We need a small self-propelled oil skimmer for harbours and marinas: a floating robot that one person steers by radio from the quay. It goes in among moored boats after diesel, lube oil and fuel oil up to about 500 cSt. Petrol spills aren't our job. It should bring back oil, not water, at 1 m³/h through 20 m of hose to a tank 2 m above the sea. Our hose couplings screw into a G 3/4 port. I also want 5 litres of room on board for when the hose is kinked. Expect weed and sticks, and the operator must be able to clear them with the craft afloat.

It has to fit a van: at most 900 mm wide, 1,250 long and 600 high, antenna included. Keep it under 45 kg without hose and cable, so two people can carry it, and let a crane take it by one point with the tank full. While skimming it must hold its own against 0.5 m/s of current, and work sideways along a wall. The quay unit gives 48 V and up to 1 kW down a 20 m cable. Electrics to IP67, sea water from 0 to 25 °C. If one compartment is holed it must stay afloat and upright. No finger should be able to reach a propeller, and if the radio drops out everything stops.

We'll build about 30 a year. We are a sheet-metal and welding shop with a small machine shop. We don't make moulds, and there is one TIG welder, so keep his seams where he can get at them.

---

**What the harbour asks**

1 m³/h is 16.7 l/min. In a 20 m hose of 25 mm bore, 500 cSt oil loses 128μLQ/πd⁴ = 2.6 bar at that flow, and the 2 m lift adds 0.2. A pump on the quay could suck with 1 bar at most, so the pump must float.

For the crane I take 45 kg plus 5 kg of oil, doubled for jerks: 1,000 N. Heights below are from the ground under the feet; the sea stands near 175 mm.

**Lifting oil and leaving the water**

| Pickup | Within this craft | Verdict |
|---|---|---|
| Fixed weir, 400 mm wide | 5 kg in the tank sinks the craft 18 mm; that head lets in about 100 l/min, mostly water | out |
| One drum, 300 × 390 mm | 0.37 m² per turn, so 0.75 mm of oil film needed at 60 rpm | out |
| Eight discs, 300 mm | 0.95 m² wiped per turn, so 0.29 mm needed | chosen |

The discs are 3 mm PVC at 44 mm pitch and dip 113 mm. PVC weighs 2.4 kg for the set; aluminium would be 4.6. Sprung polyurethane blades wipe both faces from about 60 mm radius to the rim.

**A hull round the discs**

A single hull behind the bank would give 300 mm of the length to discs that meet the quay first. Two pontoons, 120 × 540 mm and 400 apart, flank them instead and reach 10 mm ahead of their rims. A rear box joins the pontoons and houses the pump; the sump hangs under it.

At the 175 mm waterline the pontoons displace 19.6 l, the side ledges 5.8, the pods 2.5, and rear box and sump about 6: some 34 l, or 35 kg.

Two bulkheads split each pontoon into three rooms. The bulkheads end at 286 mm, 111 above the sea, so cables pass over them. Their slots in the bottom plate let the welder close that seam from outside.

**From disc to quay**

Nine gutters, 30 mm wide, hang 5.5 mm clear of the discs: seven in the 41 mm gaps and one outside each end disc. They fall at 32°, then 10°. At 10° a trough 26 wide and 24 deep carries (g sin 10°/ν)(hb³/12)(1 − 0.63b/2h) = 4.7 l/min; an inner gutter needs 2.1.

The sump's front wall stands 115 mm above the sea, and the gutters are roofed where they near it. The sump takes 2.4 l below the rear box's floor and the rest in front of the box, so 5 l stays under the gutters' sill. Three slotted baskets catch weed and lift out from above; the middle one must first slide into a neighbour's place. A comb under water keeps sticks from the nip between the rising discs and the sump.

The pump is a bought 22 l/min diaphragm unit with a 3.5 bar bypass. It runs dry and passes grit. With the lift, 3.3 bar is left for the hose, which passes 21 l/min.

**Turning the discs**

Sixteen lips at about 3 N, friction 0.5 and 105 mm mean radius ask 2.5 N m. A 120 W motor on a 50:1 worm gives 0.38 × 50 × 0.55 = 10 N m at 60 rpm, and 20 peak for a jam. At that peak the 11 mm circle left beside the drive shaft's keyway sees 77 MPa. The axle lies 37 mm above the sea, so its two lip seals meet splash rather than standing water.

The discs sit on a 20 mm square shaft between acetal spacers. From 22 to 0 °C, 287 mm of acetal shrinks 0.6 mm more than the steel. Disc springs under the end nuts, compressed 0.65 mm each, follow it.

**Steering along a wall**

Two stern thrusters of 37 N would push 74 N ahead and nothing sideways. Four at 45° on the corners give 4 × 37 × 0.71 = 105 N either way, and turn the craft on the spot. While skimming, the controller allows 60%, 63 N, and no more, to keep the bow wave down; a third, 35 N, would fall 19 N short of what craft, hose and cable drag. Sideways at 0.5 m/s, pontoons, pods and nozzles put about 0.2 m² in the way, which drags 26 N at a drag coefficient of 1.

Each motor runs flooded in its nozzle, without a shaft seal. Its speed controller sits dry in the pod above.

**Pieces and how they are made**

No piece needs a mould of ours.

| Pieces | Material | Process | What it asks of the shape |
|---|---|---|---|
| Hull skins, frames, lids, beam, bail, arms | aluminium 5052-H32 | laser, brake; frames also milled and tapped | bend radius at least the sheet's thickness |
| Pads, manifold, seal boss, cold plate | aluminium 6061-T6 | saw, turn, mill | seal boss and outlet faced after welding |
| Shafts, clamp washers | stainless 316 | turn, mill, grind | a relief groove behind each shaft-nut thread |
| Scraper fingers | stainless 316 | laser, brake | two bends |
| Discs | PVC | router | cutter run-outs in the square's corners |
| Gutters, baskets, nozzles, propellers, guards, hood | PA12 | powder printing | walls of 1.6 mm and up |
| Pods | HDPE | turn, drill | steel inserts for the screws |
| Pod caps | aluminium 6061-T6 | turn, mill | ten flats for grip |
| Spacers | acetal | turn | faced to length |
| Blades | TPU | cut from extruded profile | one section throughout |
| Pump motor coolers | aluminium 6063-T6 | cut from extrusion | one section for both sides |
| Gaskets | nitrile sponge | laser | flat rings |

Bought: gearmotor, pump, thruster motors, speed controllers, converter, radio, sensors, bearings, seals, glands and fasteners.

**Power and cables**

A converter in the left pontoon makes 24 V at up to 50 A, cooled through the wetted bottom. Converter, board and a zinc anode on the left roughly balance the gearmotor in the right pontoon. Pump and discs take 468 W, and thrusters at 60% of their thrust about 240. With 60 W of converter loss that is some 770 W.

Cables cross through sealed transits in the rear box, then run beside the arms through a gland at each end. Tether and hose leave at the stern; a lanyard to a welded eye takes the tether's pull.

**Building and washing out**

Weld the pontoons, join them by the rear box, add the sump, machine the seats, test for leaks and coat. Then fit the gearmotor and seal cartridge, pump, disc bank, electronics, and arms with pods. Scrapers go in from above on one beam, then the bail, and the baskets last.

For washing, lift off the bail and scraper beam. One cross screw and two block screws then free the disc bank, which slides out forwards between the pontoons. The bail has its own six screws, so the pump's hatch opens without disturbing a scraper.

**Against the brief**

| Target | Verdict |
|---|---|
| 900 × 1,250 × 600 mm | met: 790 × 1,130 × 542 over pods and antenna |
| 45 kg | met on estimate: budget 32 kg, but a tally of the pieces runs nearer 37; weigh the first |
| 1 m³/h, 20 m, 2 m lift | pump and hose met at 21 l/min; oil film and water content to be tested |
| G 3/4 port | met: the outlet is tapped G 3/4, 18 mm deep, for a 16 mm male thread |
| 5 l on board | missed: the sump holds 5 l from empty only. The controller runs the pump whenever the discs turn, as it may run dry; if it waited for the level switch, about 3.6 l would stand in the sump, which leaves some 1.6 l if the hose kinks just then. Some oil still stays in it, and over a thick slick, where the discs can lift more than the pump takes, it reaches the switch all the same. How much stays is to be measured, and a deeper sump and a lower switch have to be worked out from it |
| Weed cleared afloat | met for weed in the baskets; sticks held at the comb, freed by reversing the discs, to be tested |
| 0.5 m/s, also sideways | bare craft holds by estimate, 63 N at 60% of full thrust against 26, if the thrusters push as hard in reverse, which is to be tested. The whole hose lying across the current adds about 20 N (128 Pa × 20 m × 0.016 m, half of it borne at the quay) and the cable 8 (128 Pa × 20 m × 0.006 m, half of it borne at the quay), which leaves 9 N for what the propeller guards cost. As their rings cover about a third of the nozzle's opening, I call this case missed until the thrust is measured with the guards on and the limit is set by it. Whether the bow wave, some 59 mm at 60%, stays out of the sump is to be tested |
| 48 V, 1 kW | met, about 770 W skimming at 60% thrust (468 + 520 × 0.6^1.5 + 60), plus 51 in the cable; missed in a jam, when the discs' 13 A add 156 W and the cable takes 76: 1,002 W. The controller must cut the thrust meanwhile |
| IP67 | to be tested, lids above all |
| 0 to 25 °C water | disc clamping holds against the cold, which takes 0.6 of the springs' 1.3 mm; the acetal's creep has still to be worked out; pump motor estimated near 90 °C in 25 °C water, to be tested against the cut-out's temperature, which its maker must give; if it trips, the coolers need a thicker path to the sea |
| One room holed | a front room loses about 3 l of 34, the left rear one, without foam, slightly more, and a holed sump about 4; heel and trim to be worked out for each; to be tested by flooding |
| One-point lift | missed at the bail: 320 N × 186 mm / 834 mm³ = 71 MPa, where welded 5052 may yield from 65, so its legs must be deeper at the root; front beam, unwelded, holds by estimate: 320 N × 366 mm / 4 / 560 mm³ = 52 MPa against 160; hanging angle to be tested |
| No finger at a propeller | missed at the hub, which turns 40 − 26 = 14 mm proud of the outlet's guard: the guard needs a fixed dome over it. Met at the blades: three 2 mm rings at each end of a nozzle, 49, 61 and 70 mm across, leave gaps of (61 − 49)/2 − 2 = 4 mm at most. The middle ring alone would leave nearly 10, which stops an adult's finger of 12 mm but not a small child's. The other two cost some thrust, to be measured, and catch more weed; whether reversing the thrusters throws it off is to be tested |
| Radio loss stops all | to be tested |
| 30 a year | suits the shop: no moulds, and seams are reached from outside or while the pontoons are still open. Blades and coolers need an extruder's die each, for 60 m and 4 m a year; price and least order are to be asked |

Trade-offs I accept:
- It is not meant to survive two flooded rooms in one pontoon, and with the electronics' room flooded it must be hauled in by the tether.
- A full sump lifts the bow by about 2°.
- Oil thicker than 500 cSt slows the discs.
- The pump motor's heat must run down the stern sheet to reach the sea, so the motor has a thermal cut-out.
- The motors are not certified for explosive air, so petrol stays excluded.

The model that follows still has the shallower sump, the higher level switch, the guard without a dome and the shallower bail. Please don't release it for building until all four are redrawn. The pump's running time and the thrust limit are settings, which can be changed on the finished craft.

design.py (build123d, millimetres) builds the pieces and their assembly, and ends with product, the parts list, where each made piece names the folder of its shop programs. Its other words: bodies: what moves as one, the first standing still; joins: how the copies of a body hold; joints: a tree, each at 0 in the pose drawn; couples: gears, screws, belts and cables; cables: drawn only; order: each copy with the way it comes from, and how far; show: about six seconds of the product at work; bends: pressed aside as the other moves; carries: the load of its use; yearly: how many are made in a year; spec: the ratings, loads, sizes and flows of such a product; drives: what moves each axis; tools: tool points with their payload; balances: it walks, flies, swims or balances; unit: two parts of one bought reducer or screw. Part 1 of 4:

FILE: design.py
"""Self-propelled disc oil skimmer: two welded pontoons, eight scraped discs, a sump with its pump, and four thruster pods."""

from math import atan2, cos, degrees, radians, sin, sqrt, tan

from build123d import *


# Hull, welded from marine aluminium sheet
WIDTH, LENGTH, HEIGHT = 640, 540, 382
KEEL, WATERLINE = 20, 175  # on the quay the hull stands on four feet, which keep the nozzles off the ground
SOLE_D, SOLE_TIP, SOLE_PLATE, SOLE_STUD = 25, 21, 2, 18  # rubber foot with an M6 stud
PONTOON, FACET = 120, 28
SKIN, SEAM_Y = 2, 230  # the butt welds of a pontoon lie in the bay
BAY = WIDTH / 2 - PONTOON  # half the clear width between the pontoons
PONTOON_X = BAY + PONTOON / 2
FRAME_T, FRAME_W, FRAME_EDGE, FRAME_ROUND = 10, 19, 2.5, 2  # the tapped frame under each lid
WALL_TOP = HEIGHT - FRAME_T
RECESS_DEEP, RECESS_BACK, RECESS_MOUTH, RECESS_Z = 60, 45, 58, 298  # back and mouth are half lengths
SPLAY = (RECESS_MOUTH - RECESS_BACK) / RECESS_DEEP
HANDLE_D, HANDLE_WALL, HANDLE_X, HANDLE_Z, VENT_D = 16, 2, 48, 362, 4
LEDGE_OUT, LEDGE_TOP, LEDGE_FALL, LEDGE_HALF, LEDGE_RAKE = 45, 218, 10, 238, 20
LEDGE_BOTTOM, LEDGE_VENT = 30, (150, LEDGE_TOP - 2 * LEDGE_FALL)
BULKHEAD_T, BULKHEAD_TOP, BULKHEAD_Y = 1.5, 286, (-50, 110)  # three rooms in each pontoon, of which any one may flood; the cables pass above
WELL_Y, STERN_Y, BULGE_HALF, BULGE_Y = 150, 240, 58, 95
BOX_Z, SUMP_Y, SUMP_BACK, SUMP_Z = 130, 46, 176, 80  # underside of the rear box; front, back and underside of the sump
SUMP_TOP = 290  # the front wall stands above the bow wave and harbour chop
COMB_Z, COMB_T, COMB_FRONT, COMB_ROOT, COMB_SLOT = 130, 3, -5, 21, 11  # strips sticks off the rising rims before they reach the sump's wall
DRAIN_THREAD, DRAIN_PITCH, DRAIN_SPIGOT, DRAIN_D, DRAIN_L, DRAIN_RING, DRAIN_RING_T, DRAIN_GAP = 36, 1.5, 46, 52, 12, 44, 2, 1.6
SHELF_T, SHELF_W, SHELF_L, SHELF_HOLES = 6, 34, 100, (32, 35)
TRANSIT_D, TRANSIT_Y, TRANSIT_Z, FEED_GLAND, PANEL_PLAY = 40, 195, 320, 16, 0.4  # sealed ways for the cables keep the three dry rooms apart; a 70 socket clears the frames
WALL_BREATHER = (-130, 334)  # each pontoon breathes by a membrane of its own
ANODE, ANODE_Z, ANODE_PAD_W, ANODE_HOLES, ANODE_GRIP = (40, 120, 26), 90, 25, 35, 12

# Lids, hood, antenna
LID_T, SCREW_EDGE = 2, 9
GASKET, GROOVE_W, GROOVE_DEEP, GROOVE_INSET = 4, 4.4, 2.7, 15  # a lid lands on its frame with the sponge squeezed by a third, inboard of its blind screw holes
DECK = HEIGHT + LID_T
LID_ROW, BULGE_ROW = PONTOON / 2 - SCREW_EDGE, BULGE_HALF - SCREW_EDGE
LID_SCREWS = [(x, side * y) for side in (-1, 1) for x, y in [(LID_ROW, 66), (LID_ROW, 152), (LID_ROW, 237), (0, LENGTH / 2 - SCREW_EDGE), (-LID_ROW, 237), (-LID_ROW, 152), (-LID_ROW, 47), (-SCREW_EDGE, 47)]]
REAR_SCREWS = [(side * x, y) for side in (-1, 1) for x, y in [*((x, y) for x in (BAY - SCREW_EDGE, 121, BULGE_ROW) for y in (WELL_Y + SCREW_EDGE, STERN_Y - SCREW_EDGE)), (BULGE_ROW, BULGE_Y + SCREW_EDGE)]]
PUMP_HATCH_Y = 124
HOOD_FRONT, HOOD_BACK, HOOD_NOSE, HOOD_HALF, HOOD_CROWN, HOOD_H, HOOD_SKIRT = 172, 268, 22, 38, 27, 31, 8
HOOD_WALL, HOOD_BASE, HOOD_GROOVE = 2.5, 9, (67, 46)
HOOD_SCREWS = [(side * 24, y) for side in (-1, 1) for y in (190, 214)]
AIRWAY, AIRWAY_Y, BREATHER_Y, BREATHER_WALL = (30, 32), 202, 253, 3.5  # the pump's room breathes through the hood
ANTENNA_Y, ANTENNA_H, ANTENNA_FOOT, ANTENNA_STUD = 202, 158, 30, 8

# Disc bank
DISCS, DISC_D, DISC_T, DISC_PITCH = 8, 300, 3, 44
AXLE_Y, AXLE_Z = -110, 212
DISC_X = [(k - (DISCS - 1) / 2) * DISC_PITCH for k in range(DISCS)]
STACK = ((DISCS - 1) * DISC_PITCH + DISC_T) / 2  # half the length of the stack
SQUARE, SQUARE_PLAY, RELIEF_D, RELIEF_IN, SPACER_D, SPACER_BORE = 20, 0.2, 3.4, 1.1, 44, 28.6
SQUARE_END, THREAD_FROM, THREAD_TO, NECK_D = 156, 159, 173, 17.6  # M20 x 1.5 at each end
WASHER_D, WASHER_T, WASHER_RECESS, WASHER_BORE, NUT_D, NUT_T = 48, 5, 2.5, 20.5, 32, 9.6  # the recesses leave 4 for the scatter of the stack
SPRING_D, SPRING_BORE, SPRING_T, SPRING_FREE, SPRING_H = 40, 20.4, 1.5, 2.65, 2  # disc springs DIN 2093 B 40 keep 2.1 kN on the stack at 22 C and 1.2 kN at 0 C
BEARING_BORE, BEARING_D, BEARING_W = 17, 40, 12  # bearing 6203, its outer ring sliding in H7
JOURNAL = BEARING_BORE + 0.01  # ground to m5
SHAFT_GROOVE, SHAFT_SLOT, BORE_GROOVE, BORE_SLOT = 16.2, 1.1, 42.5, 1.85  # circlips DIN 471 17 and DIN 472 40
IDLE_D, IDLE_W, IDLE_BALL, IDLE_BALL_W, IDLE_LIP = 30, 10, 25, 14, 27  # all-plastic spherical bearing ISO 12240 E 17, which runs wet
IDLE_JOURNAL, IDLE_END = BEARING_BORE - 0.05, 195
TONGUE_T, TONGUE_END, CROSS_X, CROSS_HOLE, CROSS_HEAD = 10, 187.5, 181, 6.2, 11
BLOCK_T, BLOCK_LIP, BLOCK_R, BLOCK_H, BLOCK_L, BLOCK_FOOT, BLOCK_HOLES = 16, 3, 21, 26, 76, 13, 31
BLOCK_HOLE, PLAIN_WASHER = 7, 1  # the block shifts by 1 each way on its screws to line up with the drive
BLOCK_X = 186
SEAT_LEG, SEAT_T = 30, 6

# Disc drive, in the right pontoon
FORK_D, FORK_FROM, FORK_TO, FORK_DEEP, FORK_PLAY, CROSS_SEAT = 36, 174, 196, 14, 0.2, 11
SEAL_BORE, SEAL_D, SEAL_W, SEAL_X = 22, 35, 7, 199  # two lip seals 22 x 35 x 7, with grease between them
SEAL_LEAD_D, SEAL_LEAD_L = 19.4, 3  # their lead-in to DIN 3760 starts well inside the free lips
DRIVE_BEARING, JOURNAL_END = 215, 231
HOUSING_D, HOUSING_END, HOUSING_LIP, HOUSING_THROAT, HOUSING_FLANGE, HOUSING_FLANGE_T, HOUSING_PCD = 52, 232.5, 2, 26, 82, 4, 68
RING_CORD, RING_SLOT, RING_DEEP = 2, 2.7, 1.55  # groove of a 2 mm O-ring
HOUSING_RING_X, HOUSING_PLAY = 205, 0.1
BOSS_D, BOSS_T, BOSS_PROUD, BOSS_LIP_D, BOSS_LIP_T = 84, 19, 3, 96, 3
BOSS_FACE = BAY - BOSS_PROUD  # the cutter that faces it stays clear of the welded skin
GEAR_X, HUB_L, HUB_BORE, GEAR_CENTRES, GEAR_BASE = 265.5, 63, 14, 30, 40  # worm reducer of size 030
GEAR_FEET, GEAR_FLANGE, GEAR_HOLE = [(side * 22, y) for side in (-1, 1) for y in (-44, 27)], 5.5, 6.5  # its feet, 44 x 71
MOTOR_D, MOTOR_FROM, MOTOR_TO = 63, 55, 150
KEY_W, KEY_L, KEY_DEEP = 5, 25, 3  # DIN 6885 A
STAY_T, STAY_EDGE, STAY_NOSE = 6, 8, 13  # the reducer rides on the drive shaft, and only a torque arm keeps it from turning
BUFFER_AT, BUFFER_D, BUFFER_FREE = (234, -210), 25, 10  # near the bearing's plane, so that the torque doesn't cock the shaft
SHOULDER_D, SHOULDER_L, BUFFER_WASHER, STAY_HOLE = 8, 25, 2, 12  # shoulder screw ISO 7379; the arm has play all round it
BUFFER_H = (SHOULDER_L - BUFFER_WASHER - STAY_T) / 2
STAY_Z = AXLE_Z - GEAR_BASE - STAY_T
ANCHOR_W, ANCHOR_T, ANCHOR_Z = 30, 8, STAY_Z - BUFFER_H

# Front beam, scrapers and bail
BEAM_T, BEAM_H, BEAM_HALF, BEAM_FRONT, BEAM_BACK, BEAM_TOP = 3, 26, 191, -221, -149, 384
EAR_BACK, EAR_FROM, EAR_RUN = -122, 174, 10
BEAM_SCREW_X, BEAM_SCREW_Z, EAR_SCREW_Y = 183, 368, -135
BRACKET_H, LUG_T, LUG_FROM, LUG_ROOT = 20, 6, 176, 4
BRACKET_FACE, SETTING = BEAM_HALF + PLAIN_WASHER, 1  # washers at the ears and slots of this much each way take up the welded hull's scatter
SCRAPER_X = [(k - DISCS / 2) * DISC_PITCH for k in range(DISCS + 1)]
SCRAPER_SCREWS = (-199, -183)
FINGER_W, FINGER_T, FINGER_BACK, FINGER_FRONT, FINGER_KNEE = 16, 2, -174, -210, 310
FINGER_SETTING = 1.5  # each scraper is set midway between its discs
LEG_SLOPE, FINGER_LEG, GUTTER_SCREWS = 32, 52, (22, 42)
LEG = Pos(0, FINGER_FRONT, FINGER_KNEE) * Rot(-LEG_SLOPE, 0, 0) * Pos(0, 0, FINGER_T)  # the upper face of the finger's leg; its y runs aft and down
GUTTER_T, GUTTER_W, GUTTER_H, GUTTER_LEG, GUTTER_SLOPE, GUTTER_FROM, GUTTER_TO = 2, 30, 26, 125, 10, -207.5, 62  # each carries 4.7 l/min of 500 cSt oil
HEEL = tuple((LEG * Pos(0, GUTTER_LEG)).position)[1:]  # where the gutter's leg meets its run to the sump
SUMP_LIP = HEEL[1] - (SUMP_Y + SKIN - HEEL[0]) * tan(radians(GUTTER_SLOPE))  # the gutters' tails lie on it
DUCT_FROM, DUCT_H, GATE_T = -80, 32, 3  # each gutter is roofed from well above the sea, and a gate on its roof shuts its notch in the sump's wall
SPONGE_W, SPONGE_T, SPONGE_FOOT, SPONGE_BITE, SPONGE_LEAD = 394, 8, 8, 2, 4  # behind the wall, clear of the discs, it seals the notches round the gutters wherever they are set
RAIL_X, RAIL_H, BEAD_W, BEAD_H = (GUTTER_W - GUTTER_T) / 2, 20, 3, 2  # a blade clips over the bead on each side of the gutter's leg
BLADE_FROM, BLADE_L, BLADE_T, BLADE_SKIRT, BLADE_GRIP, BLADE_RISE, BLADE_TIP, BLADE_BITE = -2, 125, 1.5, 4.5, 0.1, 6.5, 0.6, 0.9  # each lip, drawn free, is sprung back by its disc
BAIL_T, BAIL_FROM, BAIL_TO, BAIL_LOW, BAIL_HIGH, EYE_Y, EYE_Z, EYE_R, EYE_HOLE = 4, -15, 60, 429, 454, 24, 463, 19, 20
BAIL_SPREAD, BAIL_REACH, BAIL_KNEE, BAIL_TOE = (8, 13), (182, 76), (409, 416), 28  # front leg, rear leg
FOOT_T, FRONT_FOOT, REAR_FOOT, REAR_FOOT_Y, REAR_FOOT_SCREW = 4, (106, 48), (72, 40), 119, (28, 113)
FRONT_FOOT_SCREWS, HEAD_ROOM = [(side * 14.5, y) for side in (-1, 1) for y in (-199, -167)], 10  # the bail comes off by screws of its own, and the scrapers stay set

# Pump and pipework
PUMP_Y, PORT_Z, PORT_PITCH, PORT_D = 173, 159, 32, 14
SUCTION_Y, SUCTION_HOLE, OUTLET_D, OUTLET_Y = PUMP_Y - PORT_PITCH, 40, 40, 252  # the outlet's sealing face stands 12 clear of its weld
MANIFOLD_FRONT, MANIFOLD_BACK, MANIFOLD_TOP, MANIFOLD_W, MANIFOLD_WAIST, MANIFOLD_DECK, MANIFOLD_RING = 116, 235, 182, 72, 50, 12, 18
PUMP_FLANGE, PUMP_FLANGE_T, PUMP_HOLES, PUMP_MOTOR_D, PUMP_H = (72, 92), 10, (29, 39), 76, 180
COOLER_Z, COOLER_H, COOLER_WRAP, COOLER_R, COOLER_WEB, COOLER_FOOT, COOLER_FOOT_T, COOLER_ROOT = 279, 70, (-25, 84), 44, 8, 28, 4, 3  # two cheeks lead the motor's 69 W into the stern, which the sea cools
COOLER_X, COOLER_HOLES, COOLER_THREAD, COOLER_ASIDE, NYLON_WASHER = COOLER_R - COOLER_WEB / 2, 22, (4, 11, 13), 34, 0.8  # they slide aside to let the pump's flange pass
GAP_PAD, GAP_PAD_FITTED = 2, 1.6
COOLER_SEAT = PUMP_MOTOR_D / 2 + GAP_PAD_FITTED
BASKETS, BASKET, BASKET_WALL, BASKET_PLAY, BASKET_RAIL = 3, (131, 40, 118), 1.6, 1, (300, 4, 8)  # all oil falls through them, and they lift out from above
BASKET_SLOT, BASKET_GRID, BASKET_PITCH, BASKET_GRIP = (1.5, 30), (30, 3), (4, 34), (30, 12, 80)  # the grip's width, lip and rise above the rim
BASKET_BAFFLE = 16  # the back wall rises above the rim to catch thin oil that shoots off the gutters, and stays under their floors
BASKET_Y = SUMP_Y + SKIN + BASKET_PLAY + BASKET[1] / 2
STRAINER_D, STRAINER_L, STRAINER_SLOTS, STRAINER_SLOT = 30, BOX_Z - SUMP_Z - 2, 12, (4, 12)  # a coarse guard that passes all that the baskets do; it ends 2 above the sump's floor
G34, G34_PITCH, G34_CORE, G34_DEEP, G34_MALE, STRAINER_MALE = 26.44, 1.814, 24.5, 18, 16, 12  # pipe thread G 3/4
BONDED_BORE, BONDED_WEB, BONDED_D, BONDED_T, BONDED_LIP = 27.05, 29.89, 34.93, 2.49, 0.37  # bonded seal G 3/4
ADAPTER_L, CAM_NOSE, CAM_GROOVE, COUPLER_L = 44, 36.6, 15, 66  # cam coupling DN25
HOSE_BORE, HOSE_D = 25, 31  # 20 m of it pass 22 l/min of 500 cSt oil at 3.5 bar
LEVEL_AT, TETHER_AT = (-130, 170), (-110, 270)
TETHER_EYE_Z, TETHER_EYE_ROOT, TETHER_EYE_TIP, TETHER_EYE_L, TETHER_EYE_OUT, TETHER_EYE_HOLE = 90, 40, 16, 26, 14, 10  # on the centre line, 24 above the line of thrust

# Arms, pods and thrusters
POD_X, POD_Y, POD_D, POD_Z, POD_TOP = 330, 500, 130, 122, 178
POD_BASE, POD_NECK, POD_BAND = 108, 88, (135, 160)
CAP_D, CAP_SIDES, CAP_H, CAP_EDGE = 85, 10, 12, 1
CAP_SPIGOT, CAP_SPIGOT_L, CAP_THREAD, CAP_PITCH, CAP_NECK, CAP_NECK_L, CAP_L, CAP_HOLLOW, CAP_ROOF, CAP_RING = 68, 8, 64, 2, 61, 4, 20, 54, 4, 2.5
CAP_RING_BORE, CAP_RING_DEEP = 64, 1.65  # ring and thread go in with silicone grease, and the cap turns by hand
POD_FLOOR, POD_THREAD_L, POD_PCD, POD_GLAND_Z, POD_GLAND_SEAT, POD_GLAND_THREAD = 136, 22, 88, 148, 63.5, 17
INSERT_D, INSERT_L, INSERT_HOLE, INSERT_DEEP, SLEEVE_D, SLEEVE_FLANGE = 8, 12, 7.2, 15, 8, (11, 1)  # the pod's screws pull on steel, in the pod and through the nozzle's foot
POD_PILOT, NOZZLE_PILOT, PEG, PEG_OUT = (17.7, 4), (17.6, 3), (5.2, 3), 20  # pod and nozzle are centred in the arm, and a peg aims the nozzle
CONTROLLER, CONTROLLER_Y, CONTROLLER_EARS = (34, 16, 14), -18, [(-21, -13), (21, -13)]  # it lies beside the lead's gland
MOTOR_PLUG, MOTOR_PLUG_AT, POD_PLUG, POD_PLUG_AT = (8, 6, 7), (-12, -21), (8, 11, 10), (13, 8.5)
ARM_W, ARM_T, ARM_R, ARM_TOP = 46, 8, 12, 158
ARM_CRANK, ARM_KINK, ARM_LEAD_HOLE, ARM_BOTTOM = (72, 122), 142, 18, 50
PAD_T, PAD_GLAND_Z, GLAND_H, GLAND_MALE, ARM_GLAND_HOLE, SKIN_CABLE_HOLE = 16, 83, 22, 15, 22, 24
PAD_TOP = ARM_TOP - ARM_T - ARM_R  # the pad ends where the arm bends away
GLAND_RING_T, GLAND_RING_GAP = 1.5, 1.2  # a gland squeezes its ring by a fifth
FRAME_THREAD, PAD_THREAD, SOLE_THREAD, BOSS_THREAD, FLOOR_THREAD = (4, 7.1, 8.3), (6, 11.5, 13.2), (6, 20, 22), (5, 13.5, 15.5), (3, 8.5, 10)  # blind holes: size, thread, drilled depth
ARM_SCREWS = [(side * 13, z) for side in (-1, 1) for z in (60, 106)]
ARM_POD = (POD_X - PONTOON_X, LENGTH / 2 + PAD_T - POD_Y)  # the pod's centre, from the pad's face
THRUSTER_Z, THRUSTER_ANGLE = 66, 45  # the thrusters lie under water
NOZZLE_D, NOZZLE_BORE, NOZZLE_L, NOZZLE_FOOT_T, STRUT_T, STRUT_FROM, NOSE_D, NOSE_TIP = 88, 77, 46, 5, 4, -26, 42, -52
BELL_D, BELL_FROM, BELL_TO, STATOR_SEAT, STATOR_BASE, BELL_HOLES = 36, -13, 14, -22, 8, 9
PROP_D, PROP_PITCH, PROP_BLADES, PROP_Z, PROP_TIP = 74, 88, 3, 7, 40
GUARD_RINGS, GUARD_BAR, GUARD_T, GUARD_SPOKES, GUARD_SCREW, GUARD_BOSS = (70, 61, 49), 2, 3, 6, 44.5, 8  # at each end of the nozzle they leave gaps of 4 at most, too narrow for a child's finger
LEAD_D, LEAD_BEND, LEAD_WAY = 4, 12, [(BELL_D / 2, -18), (32, -18), (50, 0), (POD_FLOOR - THRUSTER_Z, 0)]  # the motor's lead: height, place along the axis

# Electrics, in the left pontoon
TRAY_X, TRAY_Y, TRAY_Z, TRAY_T, TRAY_W, TRAY_H, TRAY_FOOT = -243, 155, 126, 3, 144, 136, 22
CONVERTER, CONVERTER_X, CONVERTER_HOLES, FEED_PLUG, FEED_PLUG_AT = (116, 76, 46), -266, (64, 28), (16, 9, 22), (-45, 16)
COLD_PLATE = (150, 80, 6)  # welded all round on the wetted bottom, it takes the converter's 60 W
RECEIVER, RECEIVER_AT = (44, 22, 12), (44, 26)
BOARD, BOARD_T, BOARD_V, STANDOFF_L = (160, 100), 1.6, 99, 12
BOARD_HOLES = [(u, -45) for u in (-67, -20, 20, 67)] + [(u, 26) for u in (-55, 27, 55)]
POLE = 5.08
# Every cable from the hull plugs in from above, along the board's upper edge under the hatch: place along that edge, kind of plug
SOCKETS = {"rear left": (-69.5, "thruster"), "box probe": (-55, "signal"), "rear right": (-40.5, "thruster"), "encoder": (-26, "signal"), "discs": (-13.5, "discs"), "right probe": (-1, "signal"),
           "pump": (12.5, "pump"), "level": (26, "signal"), "front right": (40.5, "thruster"), "left probe": (55, "signal"), "front left": (69.5, "thruster")}
ANGLED = {"thruster": (3 * POLE + 2, 9, 38, 62), "signal": (8, 4.8, 42.5, 53), "discs": (10.2, 5.2, 36, 60), "pump": (15.6, 8, 36, 64)}  # header with its plug: width, height, from, to
INLET_V, INLET_PITCH, RADIO_AT, RADIO_PINS = -40, 7.2, (36, -43), (-3.75, -1.25, 1.25, 3.75)  # these two are plugged on the bench
MOTOR_V, DISCS_PITCH = 38, 5
POWER_PINS = [(0, INLET_V, INLET_PITCH, 4.5), (SOCKETS["pump"][0], MOTOR_V, INLET_PITCH, 2.7), (SOCKETS["discs"][0], MOTOR_V, DISCS_PITCH, 1.9)]  # XT60, XT60PW and XT30PW: place, pitch, hole
POWER, THIN, THICK = 6, 3, 8  # cables
# Side by side in the transits: aft, up, diameter
LANES = {"front right": (-6, 6, POWER), "rear right": (6, -6, POWER), "discs": (-6, -6, POWER), "encoder": (-14, 0, THIN), "right probe": (0, -14, THIN), "pump": (6, 6, THICK), "level": (0, 14, THIN), "box probe": (14, 0, THIN)}
ACROSS = list(LANES)[:5]  # these go on into the right pontoon
CLIPS, CLIP_Z, CLIP_OUT = [(1, 100), (1, -30), (1, -160), (-1, -30), (-1, -160)], 351, 5  # side and y; they carry the front thrusters' cables
PROBE_AT, BOX_PROBE, PROBE_H = (284, 248), (-70, 195), 12  # one lies under each gland of the hull
FOAM, FOAM_Y = (76, 120, 120), -170  # under the gearmotor, it keeps the bow up if that room floods
FLOAT_D, FLOAT_L, FLOAT_RIBS, FLOAT_AT, TETHER_D = 106, 200, 12, (-84, 960, 207), 12

TAP_DRILL = {3: 2.5, 4: 3.3, 5: 4.2, 6: 5, 12: 10.5}
CLEAR = {3: 3.4, 4: 4.5, 5: 5.5, 6: 6.6}
CLINCH_HOLE = 5.4  # clinch nut M4
UP = (Align.CENTER, Align.CENTER, Align.MIN)
DOWN = (Align.CENTER, Align.CENTER, Align.MAX)
SIDES = (-1, 1)


def beside(corners, by):
    """The line that runs beside an open line of corners, to its left."""
    ways = [(Vector(b) - Vector(a)).normalized() for a, b in zip(corners, corners[1:])]
    lefts = [Vector(-w.Y, w.X) for w in [ways[0], *ways, ways[-1]]]
    return [tuple(Vector(p) + (a + b) * (by / (1 + a.dot(b))))[:2] for p, a, b in zip(corners, lefts, lefts[1:])]


def strip(corners, t, r=None):
    """Section of a bent sheet: one face runs through the corners, the metal lies to its left, and each bend has the inner radius r."""
    r, other = r or t, beside(corners, t)
    with BuildSketch() as section:
        Polygon(*corners, *other[::-1], align=None)
        for a, b, c, facing in zip(corners, corners[1:], corners[2:], other[1:]):
            left = (Vector(b) - Vector(a)).cross(Vector(c) - Vector(b)).Z > 0
            for corner, radius in ((facing, r), (b, r + t)) if left else ((b, r), (facing, r + t)):
                fillet(section.vertices().sort_by_distance(Vector(corner))[0], radius)
    return section.sketch


def lathe(*profile):
    """Half section of a turned piece, as radius and height."""
    with BuildSketch(Plane.XZ) as half:
        Polygon(*profile, align=None)
    return half.sketch


def drilled_hole(d, deep, flat=False):
    """A blind hole, down from z = 0, with the drill's point unless its floor is flat."""
    with BuildPart() as hole:
        revolve(lathe((0, 0), (d / 2, 0), (d / 2, -deep), (0, -deep - (not flat) * d / 2 * tan(radians(31)))), Axis.Z)
    return hole.part


def tapped(size, thread, drilled, flat=False):
    with BuildPart() as hole:
        add(drilled_hole(TAP_DRILL[size], drilled, flat))
        Cylinder(size / 2, thread, align=DOWN)
    return hole.part


def track(line, width):
    """A band of that width along a sketch's outline."""
    with BuildSketch() as band:
        offset(line, amount=width / 2, mode=Mode.ADD)
        offset(line, amount=-width / 2, mode=Mode.SUBTRACT)
    return band.sketch


def at(origin, z=(0, 0, 1), x=None):
    """The place at origin whose own z and x point those ways."""
    return Plane(origin=origin, z_dir=z, x_dir=x).location


def around(count, diameter, start=0):
    return [(diameter / 2 * cos(radians(start + 360 * k / count)), diameter / 2 * sin(radians(start + 360 * k / count))) for k in range(count)]


def corners_of(x, y):
    return [(a * x, b * y) for a in SIDES for b in SIDES]


def rounded_way(corners, radius):
    """Points and directions along a line of corners, each of them rounded."""
    points = [Vector(p) for p in corners]
    ways = [(b - a).normalized() for a, b in zip(points, points[1:])]
    out = [(points[0], ways[0])]
    for corner, a, b in zip(points[1:], ways, ways[1:]):
        half = radians(a.get_angle(b)) / 2
        if half > 0.001:
            out += [(corner - a * radius * tan(half), a), (corner + (b - a).normalized() * radius * (1 / cos(half) - 1), (a + b).normalized()), (corner + b * radius * tan(half), b)]
    return out + [(points[-1], ways[-1])]


# Pontoons. Their origin is on the floor under their middle; +x is outboard.

def pontoon_plan(inset=0, recess=True):
    """Outline of a pontoon, so far inside its skin."""
    x, y = PONTOON / 2, LENGTH / 2
    half = [(x, y - FACET), (x - FACET, y), (FACET - x, y), (-x, y - FACET)]
    if recess:
        half = [(x - RECESS_DEEP, RECESS_BACK), (x, RECESS_MOUTH), *half]
    ring = half + [(a, -b) for a, b in half[::-1]]
    with BuildSketch() as plan:
        Polygon(*beside([ring[-1], *ring, ring[0]], inset)[1:-1], align=None)
        fillet(plan.vertices(), 2 * SKIN)
    return plan.sketch


def make_outer_shell():
    """Outer wall, both ends and all four facets in one fold, with a lip at each end for the bay wall."""
    x, y = PONTOON / 2, LENGTH / 2
    half = [(x, y - FACET), (x - FACET, y), (FACET - x, y), (-x, y - FACET), (-x, SEAM_Y)]
    with BuildPart() as shell:
        with BuildSketch(Plane.XY.offset(KEEL + SKIN)):
            add(strip([(a, -b) for a, b in half[::-1]] + half, SKIN))
        extrude(amount=WALL_TOP - KEEL - SKIN)
        with Locations((x, 0, RECESS_Z)):
            Box(4 * SKIN, 2 * (RECESS_MOUTH - SPLAY * SKIN), HEIGHT, align=UP, mode=Mode.SUBTRACT)
        with Locations(at((0, 0, PAD_GLAND_Z), (0, 1, 0))):
            Hole(SKIN_CABLE_HOLE / 2)
        with Locations(at((x, *LEDGE_VENT), (1, 0, 0))):
            Hole(VENT_D / 2, 2 * SKIN)  # vents the ledge while it is welded, and is plugged after the leak test
    return shell.part


def bay_wall(holes):
    """Butts against the shell's lips; holes: y, z and the diameter of what goes through."""
    with BuildPart() as wall:
        with BuildSketch(Plane.YZ.offset(-PONTOON / 2)):
            with Locations((0, KEEL + SKIN)):
                Rectangle(2 * SEAM_Y, WALL_TOP - KEEL - SKIN, align=(Align.CENTER, Align.MIN))
            for y, z, d in holes:
                with Locations((y, z)):
                    Circle((d + PANEL_PLAY) / 2, mode=Mode.SUBTRACT)
        extrude(amount=SKIN)
    return wall.part


def make_right_bay_wall():
    return bay_wall([(AXLE_Y, AXLE_Z, BOSS_D), (TRANSIT_Y, TRANSIT_Z, TRANSIT_D), (*WALL_BREATHER, 12)])


def make_left_bay_wall():
    return bay_wall([(-TRANSIT_Y, TRANSIT_Z, TRANSIT_D), (-TRANSIT_Y, TETHER_AT[1], FEED_GLAND), (-WALL_BREATHER[0], WALL_BREATHER[1], 12)])


def make_pontoon_bottom():
    """The bulkheads reach through its slots, and are welded to it from outside."""
    with BuildPart() as bottom:
        with BuildSketch():
            add(pontoon_plan(recess=False))
            with Locations(*[(0, y) for y in BULKHEAD_Y]):
                Rectangle(PONTOON - 2 * SKIN, SKIN, mode=Mode.SUBTRACT)
        extrude(amount=SKIN)
    return bottom.part


def make_bulkhead():
    """Welded to both walls while the pontoon is still open above and below."""
    with BuildPart() as bulkhead:
        Box(PONTOON - 2 * SKIN, BULKHEAD_T, BULKHEAD_TOP - KEEL, align=UP)
    return bulkhead.part


def make_deck_frame():
    with BuildPart() as frame:
        extrude(pontoon_plan(), amount=FRAME_T)
        fillet(frame.faces().sort_by(Axis.Z)[-1].edges(), FRAME_ROUND)
        extrude(pontoon_plan(FRAME_W), amount=FRAME_T, mode=Mode.SUBTRACT)
        extrude(Pos(0, 0, FRAME_T) * track(pontoon_plan(GROOVE_INSET), GROOVE_W), amount=-GROOVE_DEEP, mode=Mode.SUBTRACT)
        with Locations(*[(x, y, FRAME_T) for x, y in LID_SCREWS]):
            add(tapped(*FRAME_THREAD, flat=True), mode=Mode.SUBTRACT)
    return frame.part


def deck_lid(antenna):
    with BuildPart() as lid:
        with BuildSketch():
            add(pontoon_plan(FRAME_EDGE))
            with Locations(*LID_SCREWS):
                Circle(CLEAR[4] / 2, mode=Mode.SUBTRACT)
            if antenna:
                with Locations((0, -ANTENNA_Y)):
                    Circle(ANTENNA_STUD / 2 + 0.25, mode=Mode.SUBTRACT)
        extrude(amount=LID_T)
    return lid.part


def make_right_lid():
    return deck_lid(antenna=False)


def make_left_lid():
    return deck_lid(antenna=True)


def sponge_gasket(line):
    with BuildPart() as gasket:
        extrude(track(line, GASKET), amount=GASKET)
    return gasket.part


def make_deck_gasket():
    return sponge_gasket(pontoon_plan(GROOVE_INSET))


def recess_line():
    back, mouth = PONTOON / 2 - RECESS_DEEP, PONTOON / 2 - SKIN
    half = RECESS_MOUTH - SPLAY * SKIN
    return [(mouth, -half), (back, -RECESS_BACK), (back, RECESS_BACK), (mouth, half)]


def handle_half():
    return RECESS_MOUTH - SPLAY * (PONTOON / 2 - HANDLE_X)


def make_recess_wall():
    with BuildPart() as wall:
        with BuildSketch(Plane.XY.offset(RECESS_Z)):
            add(strip(recess_line(), SKIN))
        extrude(amount=WALL_TOP - RECESS_Z)
        with Locations(*[at((HANDLE_X, side * handle_half(), HANDLE_Z), (SPLAY, -side, 0)) for side in SIDES]):
            Hole(VENT_D / 2, 2 * SKIN)  # vents the handle while it is welded
    return wall.part


def make_recess_floor():
    line = beside(recess_line(), SKIN)
    with BuildPart() as floor:
        with BuildSketch() as plan:
            Polygon((PONTOON / 2 - SKIN, line[0][1]), *line[1:3], (PONTOON / 2 - SKIN, line[3][1]), align=None)
            fillet(plan.vertices().group_by(Axis.X)[0], 2 * SKIN)
        extrude(amount=SKIN)
    return floor.part


def make_handle():
    half, r = handle_half(), HANDLE_D / 2
    with BuildPart() as handle:
        with BuildSketch(Plane.XZ):
            Circle(r)
            Circle(r - HANDLE_WALL, mode=Mode.SUBTRACT)
        extrude(amount=half + r, both=True)
        for side in SIDES:
            split(bisect_by=Plane((0, side * half, 0), z_dir=(SPLAY, -side, 0)))
    return handle.part


def ledge_line():
    return [(0, LEDGE_BOTTOM), (LEDGE_OUT, LEDGE_BOTTOM + LEDGE_FALL), (LEDGE_OUT, LEDGE_TOP - LEDGE_FALL), (0, LEDGE_TOP)]


def ledge_stand_off():
    """How far the ledge's outer edges stand from the hull when its inner ones touch."""
    return SKIN * sin(atan2(LEDGE_FALL, LEDGE_OUT))


def make_ledge():
    flat = LEDGE_OUT - 2 * SKIN  # the rake ends where the bends begin
    short = LEDGE_HALF - flat * tan(radians(LEDGE_RAKE))
    with BuildPart() as ledge:
        with BuildSketch(Plane.XZ):
            add(strip(ledge_line(), SKIN))
        extrude(amount=LEDGE_HALF, both=True)
        with BuildSketch():
            Polygon((-SKIN, -LEDGE_HALF), (0, -LEDGE_HALF), (flat, -short), (2 * LEDGE_OUT, -short), (2 * LEDGE_OUT, short), (flat, short), (0, LEDGE_HALF), (-SKIN, LEDGE_HALF), align=None)
        extrude(amount=HEIGHT, mode=Mode.INTERSECT)
    return ledge.part


def make_ledge_end():
    """Stands raked inside the fold. Its origin is at half the ledge's height."""
    rake, play = radians(LEDGE_RAKE), 0.04
    high = (LEDGE_TOP - LEDGE_BOTTOM) / 2 - SKIN / cos(atan2(LEDGE_FALL, LEDGE_OUT)) - play
    first, last = SKIN * sin(rake) - ledge_stand_off(), LEDGE_OUT - SKIN - play
    half = [(x / cos(rake), high - x * LEDGE_FALL / LEDGE_OUT) for x in (last, first)]
    with BuildPart() as end:
        with BuildSketch() as plan:
            Polygon(*half, *[(x, -y) for x, y in half[::-1]], align=None)
            fillet(plan.vertices().group_by(Axis.X)[-1], SKIN + 0.5)
        extrude(amount=SKIN / 2, both=True)
    return end.part


def shelf_holes():
    return [(SHELF_HOLES[0], side * SHELF_HOLES[1]) for side in SIDES]


def make_shelf():
    """Stands out from the left bay wall, above the converter."""
    with BuildPart() as shelf:
        with BuildSketch() as plan:
            with Locations((PONTOON / 2 - SKIN, 0)):
                Rectangle(SHELF_W, SHELF_L, align=(Align.MAX, Align.CENTER))
            fillet(plan.vertices().group_by(Axis.X)[0], 4)
        extrude(amount=-SHELF_T)
        with Locations(*shelf_holes()):
            Hole(5 / 2)  # M5
    return shelf.part


def make_cold_plate():
    """Its face is left bare, and the converter lies on it in thermal paste. The skin shuts its holes from below."""
    with BuildPart() as plate:
        Box(*COLD_PLATE, align=DOWN)
        with Locations(*corners_of(*CONVERTER_HOLES)):
            Hole(4 / 2)  # M4
    return plate.part


def make_torque_anchor():
    """A bar across the right pontoon; its top lies on z = 0."""
    with BuildPart() as anchor:
        Box(PONTOON - 2 * SKIN, ANCHOR_W, ANCHOR_T, align=DOWN)
        with Locations((BUFFER_AT[0] - PONTOON_X, 0)):
            Hole(6 / 2)  # M6
    return anchor.part


def make_arm_pad():
    """Its face lies on z = 0, and y is the height above the floor. A rubber foot screws into its lower end."""
    with BuildPart() as pad:
        with BuildSketch():
            with Locations((0, (PAD_TOP + KEEL) / 2)):
                Rectangle(ARM_W, PAD_TOP - KEEL)
        extrude(amount=-PAD_T)
        with Locations(*ARM_SCREWS):
            add(tapped(*PAD_THREAD), mode=Mode.SUBTRACT)
        with Locations(at((0, KEEL, -PAD_T / 2), (0, -1, 0))):
            add(tapped(*SOLE_THREAD), mode=Mode.SUBTRACT)
        with Locations((0, PAD_GLAND_Z)):
            Hole(12 / 2)  # M12 x 1.5, for a cable gland
    return pad.part


def anode_holes():
    return [(0, side * ANODE_HOLES) for side in SIDES]


def make_anode_pad():
    """Its face, on z = 0, is left bare so that the anode touches the hull's metal."""
    with BuildPart() as pad:
        Box(ANODE_PAD_W, ANODE[1], PAD_T, align=DOWN)
        with Locations(*anode_holes()):
            add(tapped(*PAD_THREAD), mode=Mode.SUBTRACT)
    return pad.part


# Sump and rear box, in the hull's own coordinates

def well_line():
    return [(-BAY, WELL_Y), (-BULGE_HALF, WELL_Y), (-BULGE_HALF, BULGE_Y), (BULGE_HALF, BULGE_Y), (BULGE_HALF, WELL_Y), (BAY, WELL_Y)]


def rear_plan(inset=0, front=None):
    """Outline of the rear box, so far inside its walls."""
    ring = [*well_line(), (BAY, STERN_Y), (-BAY, STERN_Y)]
    ring = beside([ring[-1], *ring, ring[0]], inset)[1:-1]
    with BuildSketch() as plan:
        Polygon(*[(x, max(y, front or y)) for x, y in ring], align=None)
        fillet([v for v in plan.vertices() if inset or abs(v.X) < BAY / 2], 2 * SKIN)
    return plan.sketch


def cooler_screws():
    return [(side * COOLER_X, COOLER_Z + up * COOLER_HOLES) for side in (1, -1) for up in SIDES]


def make_stern():
    """Floor and stern of the rear box in one fold. The well wall and the manifold are welded to it from outside, before the sump goes on."""
    with BuildPart() as stern:
        with BuildSketch(Plane.YZ):
            add(strip([(BULGE_Y, BOX_Z), (STERN_Y, BOX_Z), (STERN_Y, WALL_TOP)], SKIN))
        extrude(amount=BAY, both=True)
        extrude(rear_plan(), amount=HEIGHT, mode=Mode.INTERSECT)
        for (x, z), d in (((0, PORT_Z), OUTLET_D), (TETHER_AT, 24)):
            with Locations(at((x, STERN_Y, z), (0, 1, 0))):
                Hole((d + PANEL_PLAY) / 2, 2 * SKIN)
        with Locations(*[at((x, STERN_Y, z), (0, 1, 0)) for x, z in cooler_screws()]):
            Hole(CLEAR[4] / 2, 2 * SKIN)
        with Locations((0, SUCTION_Y, BOX_Z + SKIN)):
            Hole(SUCTION_HOLE / 2, SKIN)
    return stern.part


def make_sump():
    """A trough that reaches in under the rear box: front wall, floor and back in one fold. The gutters lie in its notches, and shut them to the top."""
    with BuildPart() as sump:
        with BuildSketch(Plane.YZ):
            add(strip([(SUMP_Y, SUMP_TOP), (SUMP_Y, SUMP_Z), (SUMP_BACK, SUMP_Z), (SUMP_BACK, BOX_Z)], SKIN))
        extrude(amount=BAY, both=True)
        with Locations(*[(x, SUMP_Y, SUMP_LIP) for x in SCRAPER_X]):
            Box(GUTTER_W + 2 * FINGER_SETTING, 4 * SKIN, SUMP_TOP, align=UP, mode=Mode.SUBTRACT)
        with Locations((0, SUCTION_Y, SUMP_Z + SKIN)):
            Hole((DRAIN_SPIGOT + PANEL_PLAY) / 2, SKIN)
    return sump.part


def make_gutter_seal():
    """Its glued face lies on z = 0, and the sump's lip on y = 0; the notches are drawn free."""
    high, sill = SUMP_TOP - SUMP_LIP, SPONGE_BITE - SPONGE_T * tan(radians(GUTTER_SLOPE))
    with BuildPart() as seal:
        with BuildSketch() as comb:
            with Locations((0, high)):
                Rectangle(SPONGE_W, high + SPONGE_FOOT, align=(Align.CENTER, Align.MAX))
            with Locations(*[(x, sill) for x in SCRAPER_X]):
                Rectangle(GUTTER_W - 2 * SPONGE_BITE, high, align=(Align.CENTER, Align.MIN), mode=Mode.SUBTRACT)
            chamfer(comb.vertices().group_by(Axis.Y)[-1].sort_by(Axis.X)[1:-1], SPONGE_LEAD)
        extrude(amount=SPONGE_T)
    return seal.part


def make_basket():
    """Keeps weed and sludge on its shut floor, and passes the oil through the slots of its back wall."""
    wide, deep, high = BASKET
    grip, lip, rise = BASKET_GRIP
    back, t = deep / 2, 2 * BASKET_WALL
    with BuildPart() as basket:
        Box(wide, deep, high, align=UP)
        chamfer(basket.edges().group_by(Axis.Z)[0], 1)
        with Locations((0, 0, BASKET_WALL)):
            Box(wide - 2 * BASKET_WALL, deep - 2 * BASKET_WALL, high, align=UP, mode=Mode.SUBTRACT)
        with Locations((0, back - BASKET_WALL / 2, high)):
            Box(wide, BASKET_WALL, BASKET_BAFFLE, align=UP)
        with BuildSketch(Plane((0, back, high / 2), x_dir=(1, 0, 0), z_dir=(0, -1, 0))):
            with GridLocations(*BASKET_PITCH, *BASKET_GRID):
                Rectangle(*BASKET_SLOT)
        extrude(amount=BASKET_WALL, mode=Mode.SUBTRACT)
        with BuildSketch(Plane.YZ):
            root, top = high - lip / 2, high + rise
            Polygon((back, root), (back, top), (back - lip, top), (back - lip, top - t), (back - t, top - t), (back - t, root), align=None)
        extrude(amount=grip / 2, both=True)
    return basket.part


def make_basket_rail():
    """Keeps the baskets under the gutters' tails. It is welded along its back only."""
    with BuildPart() as rail:
        Box(*BASKET_RAIL, align=UP)
    return rail.part


def make_drain_boss():
    """Its shoulder, on z = 0, lies under the sump's floor, and its spigot ends flush inside."""
    r, s, t = DRAIN_D / 2, DRAIN_SPIGOT / 2, DRAIN_THREAD / 2
    with BuildPart() as boss:
        revolve(lathe((t, SKIN), (s, SKIN), (s, 0), (r, 0), (r, -DRAIN_L), (t, -DRAIN_L)), Axis.Z)
    return boss.part


def make_debris_comb():
    """Reaches in between the discs under water, where their rims meet it too steeply to draw a stick in."""
    with BuildPart() as comb:
        with BuildSketch() as plan:
            with Locations((0, COMB_FRONT)):
                Rectangle(2 * BAY, SUMP_Y - COMB_FRONT, align=(Align.CENTER, Align.MIN))
            with Locations(*[(x, COMB_FRONT) for x in DISC_X]):
                SlotOverall(2 * (COMB_ROOT - COMB_FRONT), COMB_SLOT, rotation=90, mode=Mode.SUBTRACT)
            fillet([v for v in plan.vertices().group_by(Axis.Y)[0] if abs(v.X) < BAY - 1], 4)
        extrude(amount=COMB_T)
    return comb.part


def make_well_wall():
    with BuildPart() as wall:
        with BuildSketch(Plane.XY.offset(BOX_Z + SKIN)):
            add(strip(well_line(), SKIN))
        extrude(amount=WALL_TOP - BOX_Z - SKIN)
        with Locations(at((LEVEL_AT[0], WELL_Y, LEVEL_AT[1]), (0, -1, 0))):
            Hole((12 + PANEL_PLAY) / 2, 2 * SKIN)
    return wall.part


def rear_holes():
    """The lid's screws, and the two that also hold the bail."""
    return REAR_SCREWS + [(side * REAR_FOOT_SCREW[0], REAR_FOOT_SCREW[1]) for side in SIDES]


def rear_seal_line():
    return rear_plan(GROOVE_INSET, PUMP_HATCH_Y - FRAME_W + GROOVE_INSET)


def make_rear_frame():
    with BuildPart() as frame:
        extrude(rear_plan(), amount=FRAME_T)
        fillet(frame.faces().sort_by(Axis.Z)[-1].edges().filter_by(lambda e: abs(e.center().X) < BAY - 1), FRAME_ROUND)
        extrude(rear_plan(FRAME_W, PUMP_HATCH_Y), amount=FRAME_T, mode=Mode.SUBTRACT)
        extrude(Pos(0, 0, FRAME_T) * track(rear_seal_line(), GROOVE_W), amount=-GROOVE_DEEP, mode=Mode.SUBTRACT)
        with Locations(*[(x, y, FRAME_T) for x, y in rear_holes()]):
            add(tapped(*FRAME_THREAD, flat=True), mode=Mode.SUBTRACT)
    return frame.part


def make_rear_gasket():
    return sponge_gasket(rear_seal_line())


def make_rear_lid():
    with BuildPart() as lid:
        with BuildSketch():
            add(rear_plan(FRAME_EDGE))
            with Locations(*rear_holes(), *HOOD_SCREWS):
                Circle(CLEAR[4] / 2, mode=Mode.SUBTRACT)
            with Locations((0, AIRWAY_Y)):
                RectangleRounded(*AIRWAY, 4, mode=Mode.SUBTRACT)
        extrude(amount=LID_T)
    return lid.part


def hood_body(inset, bottom):
    with BuildPart() as body:
        with BuildSketch(Plane.XZ.offset(inset - HOOD_BACK)):
            half = [(HOOD_HALF - inset, bottom), (HOOD_HALF - inset, max(HOOD_SKIRT, bottom + 0.5)), (HOOD_CROWN - inset, HOOD_H - inset)]
            Polygon(*half, *[(-x, z) for x, z in half[::-1]], align=None)
        extrude(amount=HOOD_BACK - HOOD_FRONT)
        split(bisect_by=Plane((0, HOOD_FRONT + 1.3 * inset, 0), z_dir=(0, HOOD_H, -HOOD_NOSE)))
    return body.part


def hood_seal_line():
    with BuildSketch() as line:
        with Locations((0, AIRWAY_Y + 1)):
            RectangleRounded(*HOOD_GROOVE, 6)
    return line.sketch


def make_hood():
    with BuildPart() as hood:
        add(hood_body(0, 0))
        fillet(hood.edges().filter_by(lambda e: e.center().Z > HOOD_SKIRT + 1 or 0 < e.center().Z < HOOD_SKIRT - 1), 1.5)
        add(hood_body(HOOD_WALL, HOOD_BASE), mode=Mode.SUBTRACT)
        with BuildSketch():
            with Locations((0, AIRWAY_Y)):
                RectangleRounded(*AIRWAY, 4)
            with Locations((0, BREATHER_Y)):
                Circle(12.4 / 2)
        extrude(amount=HOOD_BASE, mode=Mode.SUBTRACT)
        with BuildSketch(Plane.XY.offset(BREATHER_WALL)):  # traps the breather's nut
            with Locations((0, BREATHER_Y)):
                RegularPolygon(18.5 / 2, 6, major_radius=False)
        extrude(amount=HOOD_BASE - BREATHER_WALL, mode=Mode.SUBTRACT)
        extrude(track(hood_seal_line(), GROOVE_W), amount=GROOVE_DEEP, mode=Mode.SUBTRACT)
        with Locations(*HOOD_SCREWS):
            Cylinder(5 / 2, 7.5, align=UP, mode=Mode.SUBTRACT)  # for heat-set inserts
    return hood.part


def make_hood_gasket():
    return sponge_gasket(hood_seal_line())


def make_tether_eye():
    """Takes the tether's pull off its plug; its root lies along x = 0."""
    root, tip = TETHER_EYE_ROOT / 2, TETHER_EYE_TIP / 2
    with BuildPart() as eye:
        with BuildSketch() as plan:
            Polygon((0, -root), (TETHER_EYE_L, -tip), (TETHER_EYE_L, tip), (0, root), align=None)
            fillet(plan.vertices().group_by(Axis.X)[-1], tip)
            with Locations((TETHER_EYE_OUT, 0)):
                Circle(TETHER_EYE_HOLE / 2, mode=Mode.SUBTRACT)
        extrude(amount=FOOT_T / 2, both=True)
    return eye.part


def manifold_bores():
    """Suction and delivery: the mouth, the way out of it, and the depth to just past its port."""
    floor = BOX_Z + SKIN
    return [((0, SUCTION_Y, floor), (0, 0, -1), PORT_Z - floor), ((0, OUTLET_Y, PORT_Z), (0, 1, 0), OUTLET_Y - PUMP_Y - PORT_PITCH + PORT_D / 2)]


def make_manifold():
    """Leads the oil from the sump's floor up into the pump, and from the pump out through the stern."""
    floor, under = BOX_Z + SKIN, MANIFOLD_TOP - MANIFOLD_DECK
    ports = [(0, PUMP_Y + side * PORT_PITCH) for side in SIDES]
    with BuildPart() as manifold:
        with BuildSketch(Plane.XZ.offset(-MANIFOLD_BACK)):
            half = [(MANIFOLD_WAIST / 2, floor), (MANIFOLD_WAIST / 2, under), (MANIFOLD_W / 2, under), (MANIFOLD_W / 2, MANIFOLD_TOP)]
            Polygon(*half, *[(-x, z) for x, z in half[::-1]], align=None)
        extrude(amount=MANIFOLD_BACK - MANIFOLD_FRONT)
        with Locations(at((0, MANIFOLD_BACK, PORT_Z), (0, 1, 0))):
            Cylinder(OUTLET_D / 2, OUTLET_Y - MANIFOLD_BACK, align=UP)
        for mouth, way, deep in manifold_bores():
            with Locations(at(mouth, way)):
                Hole(G34 / 2, G34_DEEP)
                Hole(G34_CORE / 2, deep)
        with Locations(*[(x, y, MANIFOLD_TOP) for x, y in ports]):
            Hole(PORT_D / 2, MANIFOLD_TOP - PORT_Z)
        with BuildSketch(Plane.XY.offset(MANIFOLD_TOP)):  # grooves for two O-rings
            with Locations(*ports):
                Circle((MANIFOLD_RING + RING_CORD + RING_SLOT) / 2)
                Circle((MANIFOLD_RING + RING_CORD - RING_SLOT) / 2, mode=Mode.SUBTRACT)
        extrude(amount=-RING_DEEP, mode=Mode.SUBTRACT)
        with Locations(*[(x, PUMP_Y + y, MANIFOLD_TOP) for x, y in corners_of(*PUMP_HOLES)]):
            Hole(5 / 2, MANIFOLD_DECK)  # M5
    return manifold.part

def motor_band(inner, outer):
    """The part of a ring that a cooler covers."""
    with BuildSketch() as band:
        Circle(outer)
        Circle(inner, mode=Mode.SUBTRACT)
        ways = [radians(angle) for angle in (COOLER_WRAP[0], sum(COOLER_WRAP) / 2, COOLER_WRAP[1])]
        Polygon((0, 0), *[(2 * outer * cos(way), 2 * outer * sin(way)) for way in ways], align=None, mode=Mode.INTERSECT)
    return band.sketch


def cooler_section():
    """About the pump's axis: a shell round the motor, a web that leaves the pump's screws free, and a foot on the stern."""
    foot = STERN_Y - SKIN - PUMP_Y
    with BuildSketch() as section:
        add(motor_band(COOLER_SEAT, COOLER_R))
        with Locations((COOLER_X, foot)):
            Rectangle(COOLER_WEB, foot, align=(Align.CENTER, Align.MAX))
            Rectangle(COOLER_FOOT, COOLER_FOOT_T, align=(Align.CENTER, Align.MAX))
        Circle(COOLER_SEAT, mode=Mode.SUBTRACT)
        crotch = (COOLER_R - COOLER_WEB, sqrt(COOLER_R ** 2 - (COOLER_R - COOLER_WEB) ** 2))
        roots = [crotch, *[(COOLER_X + side * COOLER_WEB / 2, foot - COOLER_FOOT_T) for side in SIDES]]
        fillet([section.vertices().sort_by_distance(Vector(root))[0] for root in roots], COOLER_ROOT)
    return section.sketch


def make_motor_cooler():
    """A length of extrusion that serves either side, turned end for end. Its foot lies on bare metal, in thermal paste."""
    with BuildPart() as cooler:
        extrude(cooler_section(), amount=COOLER_H / 2, both=True)
        with Locations(*[at((COOLER_X, STERN_Y - SKIN - PUMP_Y, up * COOLER_HOLES), (0, 1, 0)) for up in SIDES]):
            add(tapped(*COOLER_THREAD), mode=Mode.SUBTRACT)
    return cooler.part


# Front beam, scrapers and bail, in the hull's own coordinates

def make_front_beam():
    low, under = BEAM_TOP - BEAM_H, BEAM_TOP - BEAM_T
    bend, relief = BEAM_HALF - 2 * BEAM_T, BEAM_T
    with BuildPart() as beam:
        with BuildSketch(Plane.YZ):
            add(strip([(EAR_BACK, BEAM_TOP), (BEAM_FRONT, BEAM_TOP), (BEAM_FRONT, low)], BEAM_T))
        extrude(amount=BEAM_HALF)
        with BuildSketch(Plane.XY.offset(under)):  # the back edge, and room for the ear's bend
            Polygon((0, BEAM_BACK), (EAR_FROM - EAR_RUN, BEAM_BACK), (EAR_FROM, EAR_BACK), (0, EAR_BACK), align=None)
            with Locations((bend, BEAM_BACK)):
                Rectangle(4 * BEAM_T, EAR_BACK - BEAM_BACK, align=Align.MIN)
            with Locations((BEAM_HALF, BEAM_BACK - relief / 2)):
                SlotOverall(2 * (2 * BEAM_T + relief), relief)
        extrude(amount=BEAM_T, mode=Mode.SUBTRACT)
        with BuildSketch(Plane.XZ.offset(-EAR_BACK)):
            add(strip([(BEAM_HALF, low), (BEAM_HALF, BEAM_TOP), (bend - BEAM_T, BEAM_TOP)], BEAM_T))
        extrude(amount=EAR_BACK - BEAM_BACK)
        with BuildSketch(at((BEAM_SCREW_X, BEAM_FRONT, BEAM_SCREW_Z), (0, -1, 0), (1, 0, 0))):
            SlotCenterToCenter(2 * SETTING, CLEAR[5])
        extrude(amount=-BEAM_T, mode=Mode.SUBTRACT)
        with Locations(at((BEAM_HALF, EAR_SCREW_Y, BEAM_SCREW_Z), (1, 0, 0))):
            Hole(CLEAR[5] / 2, 2 * BEAM_T)
        mirror(about=Plane.YZ)
        with Locations(*[(x, y, BEAM_TOP) for x in SCRAPER_X for y in SCRAPER_SCREWS]):
            Hole(CLEAR[4] / 2, BEAM_T)
        with Locations(*[(x, y, BEAM_TOP) for x, y in FRONT_FOOT_SCREWS]):
            Hole(CLINCH_HOLE / 2, BEAM_T)
    return beam.part


def bracket_outline():
    front = BEAM_FRONT + BEAM_T
    return [(LUG_FROM, front), (BAY, front), (BAY, EAR_BACK), (BRACKET_FACE, EAR_BACK), (BRACKET_FACE, front + LUG_T), (LUG_FROM, front + LUG_T)]


def make_beam_bracket():
    """Its origin is at the height of the beam's screws."""
    with BuildPart() as bracket:
        with BuildSketch() as plan:
            Polygon(*bracket_outline(), align=None)
            fillet(plan.vertices().sort_by_distance(Vector(bracket_outline()[4]))[0], LUG_ROOT)
        extrude(amount=BRACKET_H / 2, both=True)
        with Locations(at((BEAM_SCREW_X, BEAM_FRONT + BEAM_T, 0), (0, -1, 0))):
            Hole(5 / 2, LUG_T)  # M5
        with Locations(at((BRACKET_FACE, EAR_SCREW_Y, 0), (-1, 0, 0))):
            Hole(5 / 2, BAY - BRACKET_FACE)
    return bracket.part


def make_finger():
    top, tip = BEAM_TOP - BEAM_T, tuple((LEG * Pos(0, FINGER_LEG, -FINGER_T)).position)[1:]
    with BuildPart() as finger:
        with BuildSketch(Plane.YZ):
            add(strip([(FINGER_BACK, top), (FINGER_FRONT, top), (FINGER_FRONT, FINGER_KNEE), tip], FINGER_T))
        extrude(amount=FINGER_W / 2, both=True)
        with BuildSketch(Plane.XY.offset(top)):
            with Locations(*[(0, y) for y in SCRAPER_SCREWS]):
                SlotCenterToCenter(2 * FINGER_SETTING, CLEAR[4])
        extrude(amount=-FINGER_T, mode=Mode.SUBTRACT)
        with Locations(*[LEG * Pos(0, y) for y in GUTTER_SCREWS]):
            Hole(CLEAR[4] / 2, 2 * FINGER_T)
    return finger.part


def gutter_side(low, high, front):
    """The gutter seen from the side, between two heights above its underside and aft of front."""
    underside = [tuple((LEG * Pos(0, -2 * GUTTER_H)).position)[1:], HEEL, (GUTTER_TO, HEEL[1] - (GUTTER_TO - HEEL[0]) * tan(radians(GUTTER_SLOPE)))]
    with BuildSketch(Plane.YZ) as side:
        Polygon(*beside(underside, low), *beside(underside, high)[::-1], align=None)
        with Locations((front, 0)):
            Rectangle(LENGTH, HEIGHT, align=Align.MIN, mode=Mode.INTERSECT)
    return side.sketch


def make_gutter():
    """One trough from the disc's rim to the sump, shut at its front end and roofed where the sea could wash in. Each blade sits in a notch of its wall."""
    rails = [LEG * Pos(side * RAIL_X, BLADE_FROM + BLADE_L / 2, RAIL_H) for side in SIDES]
    with BuildPart() as gutter:
        extrude(gutter_side(0, GUTTER_H, GUTTER_FROM), amount=GUTTER_W / 2, both=True)
        fillet(gutter.edges().filter_by(Axis.X).group_by(Axis.Y)[0].sort_by(Axis.Z)[0], 2 * FINGER_T)  # clears the finger's knee
        extrude(gutter_side(0, DUCT_H, DUCT_FROM), amount=GUTTER_W / 2, both=True)
        with Locations((0, SUMP_Y + SKIN + SPONGE_T / 2, SUMP_TOP)):
            Box(GUTTER_W, GATE_T, SUMP_TOP - SUMP_LIP - DUCT_H / 2, align=DOWN)
        extrude(gutter_side(GUTTER_T, DUCT_H - GUTTER_T, GUTTER_FROM + GUTTER_T), amount=GUTTER_W / 2 - GUTTER_T, both=True, mode=Mode.SUBTRACT)
        with Locations(*rails):
            Box(BEAD_W, BLADE_L + 0.6, GUTTER_H, align=UP, mode=Mode.SUBTRACT)
            Box(BEAD_W, BLADE_L, BEAD_H, align=DOWN)
        with Locations(*[LEG * Pos(0, y) for y in GUTTER_SCREWS]):
            Hole(CLEAR[4] / 2, 2 * GUTTER_T)
    return gutter.part


def blade_section():
    """From the top of the rail: a clip round the bead, and a lip that rises toward +x to its disc."""
    bead, neck, tip = BEAD_W / 2, GUTTER_T / 2 - BLADE_GRIP, (DISC_PITCH - DISC_T) / 2 - RAIL_X + BLADE_BITE
    side = bead + BLADE_T
    jaw = [(bead, 0), (bead, -BEAD_H), (neck, -BEAD_H), (neck, 1 - BLADE_SKIRT), (bead, -BLADE_SKIRT), (side, -BLADE_SKIRT)]
    return [*[(-x, y) for x, y in jaw[::-1]], *jaw, (side, 1), (tip, BLADE_RISE), (tip - BLADE_TIP, BLADE_RISE + BLADE_TIP), (bead, BLADE_T), (-side, BLADE_T)]


def make_blade():
    """A length of polyurethane wiper. It is pressed on by thumb and peeled off, and turned end for end it serves either side."""
    with BuildPart() as blade:
        with BuildSketch():
            Polygon(*blade_section(), align=None)
        extrude(amount=BLADE_L / 2, both=True)
    return blade.part
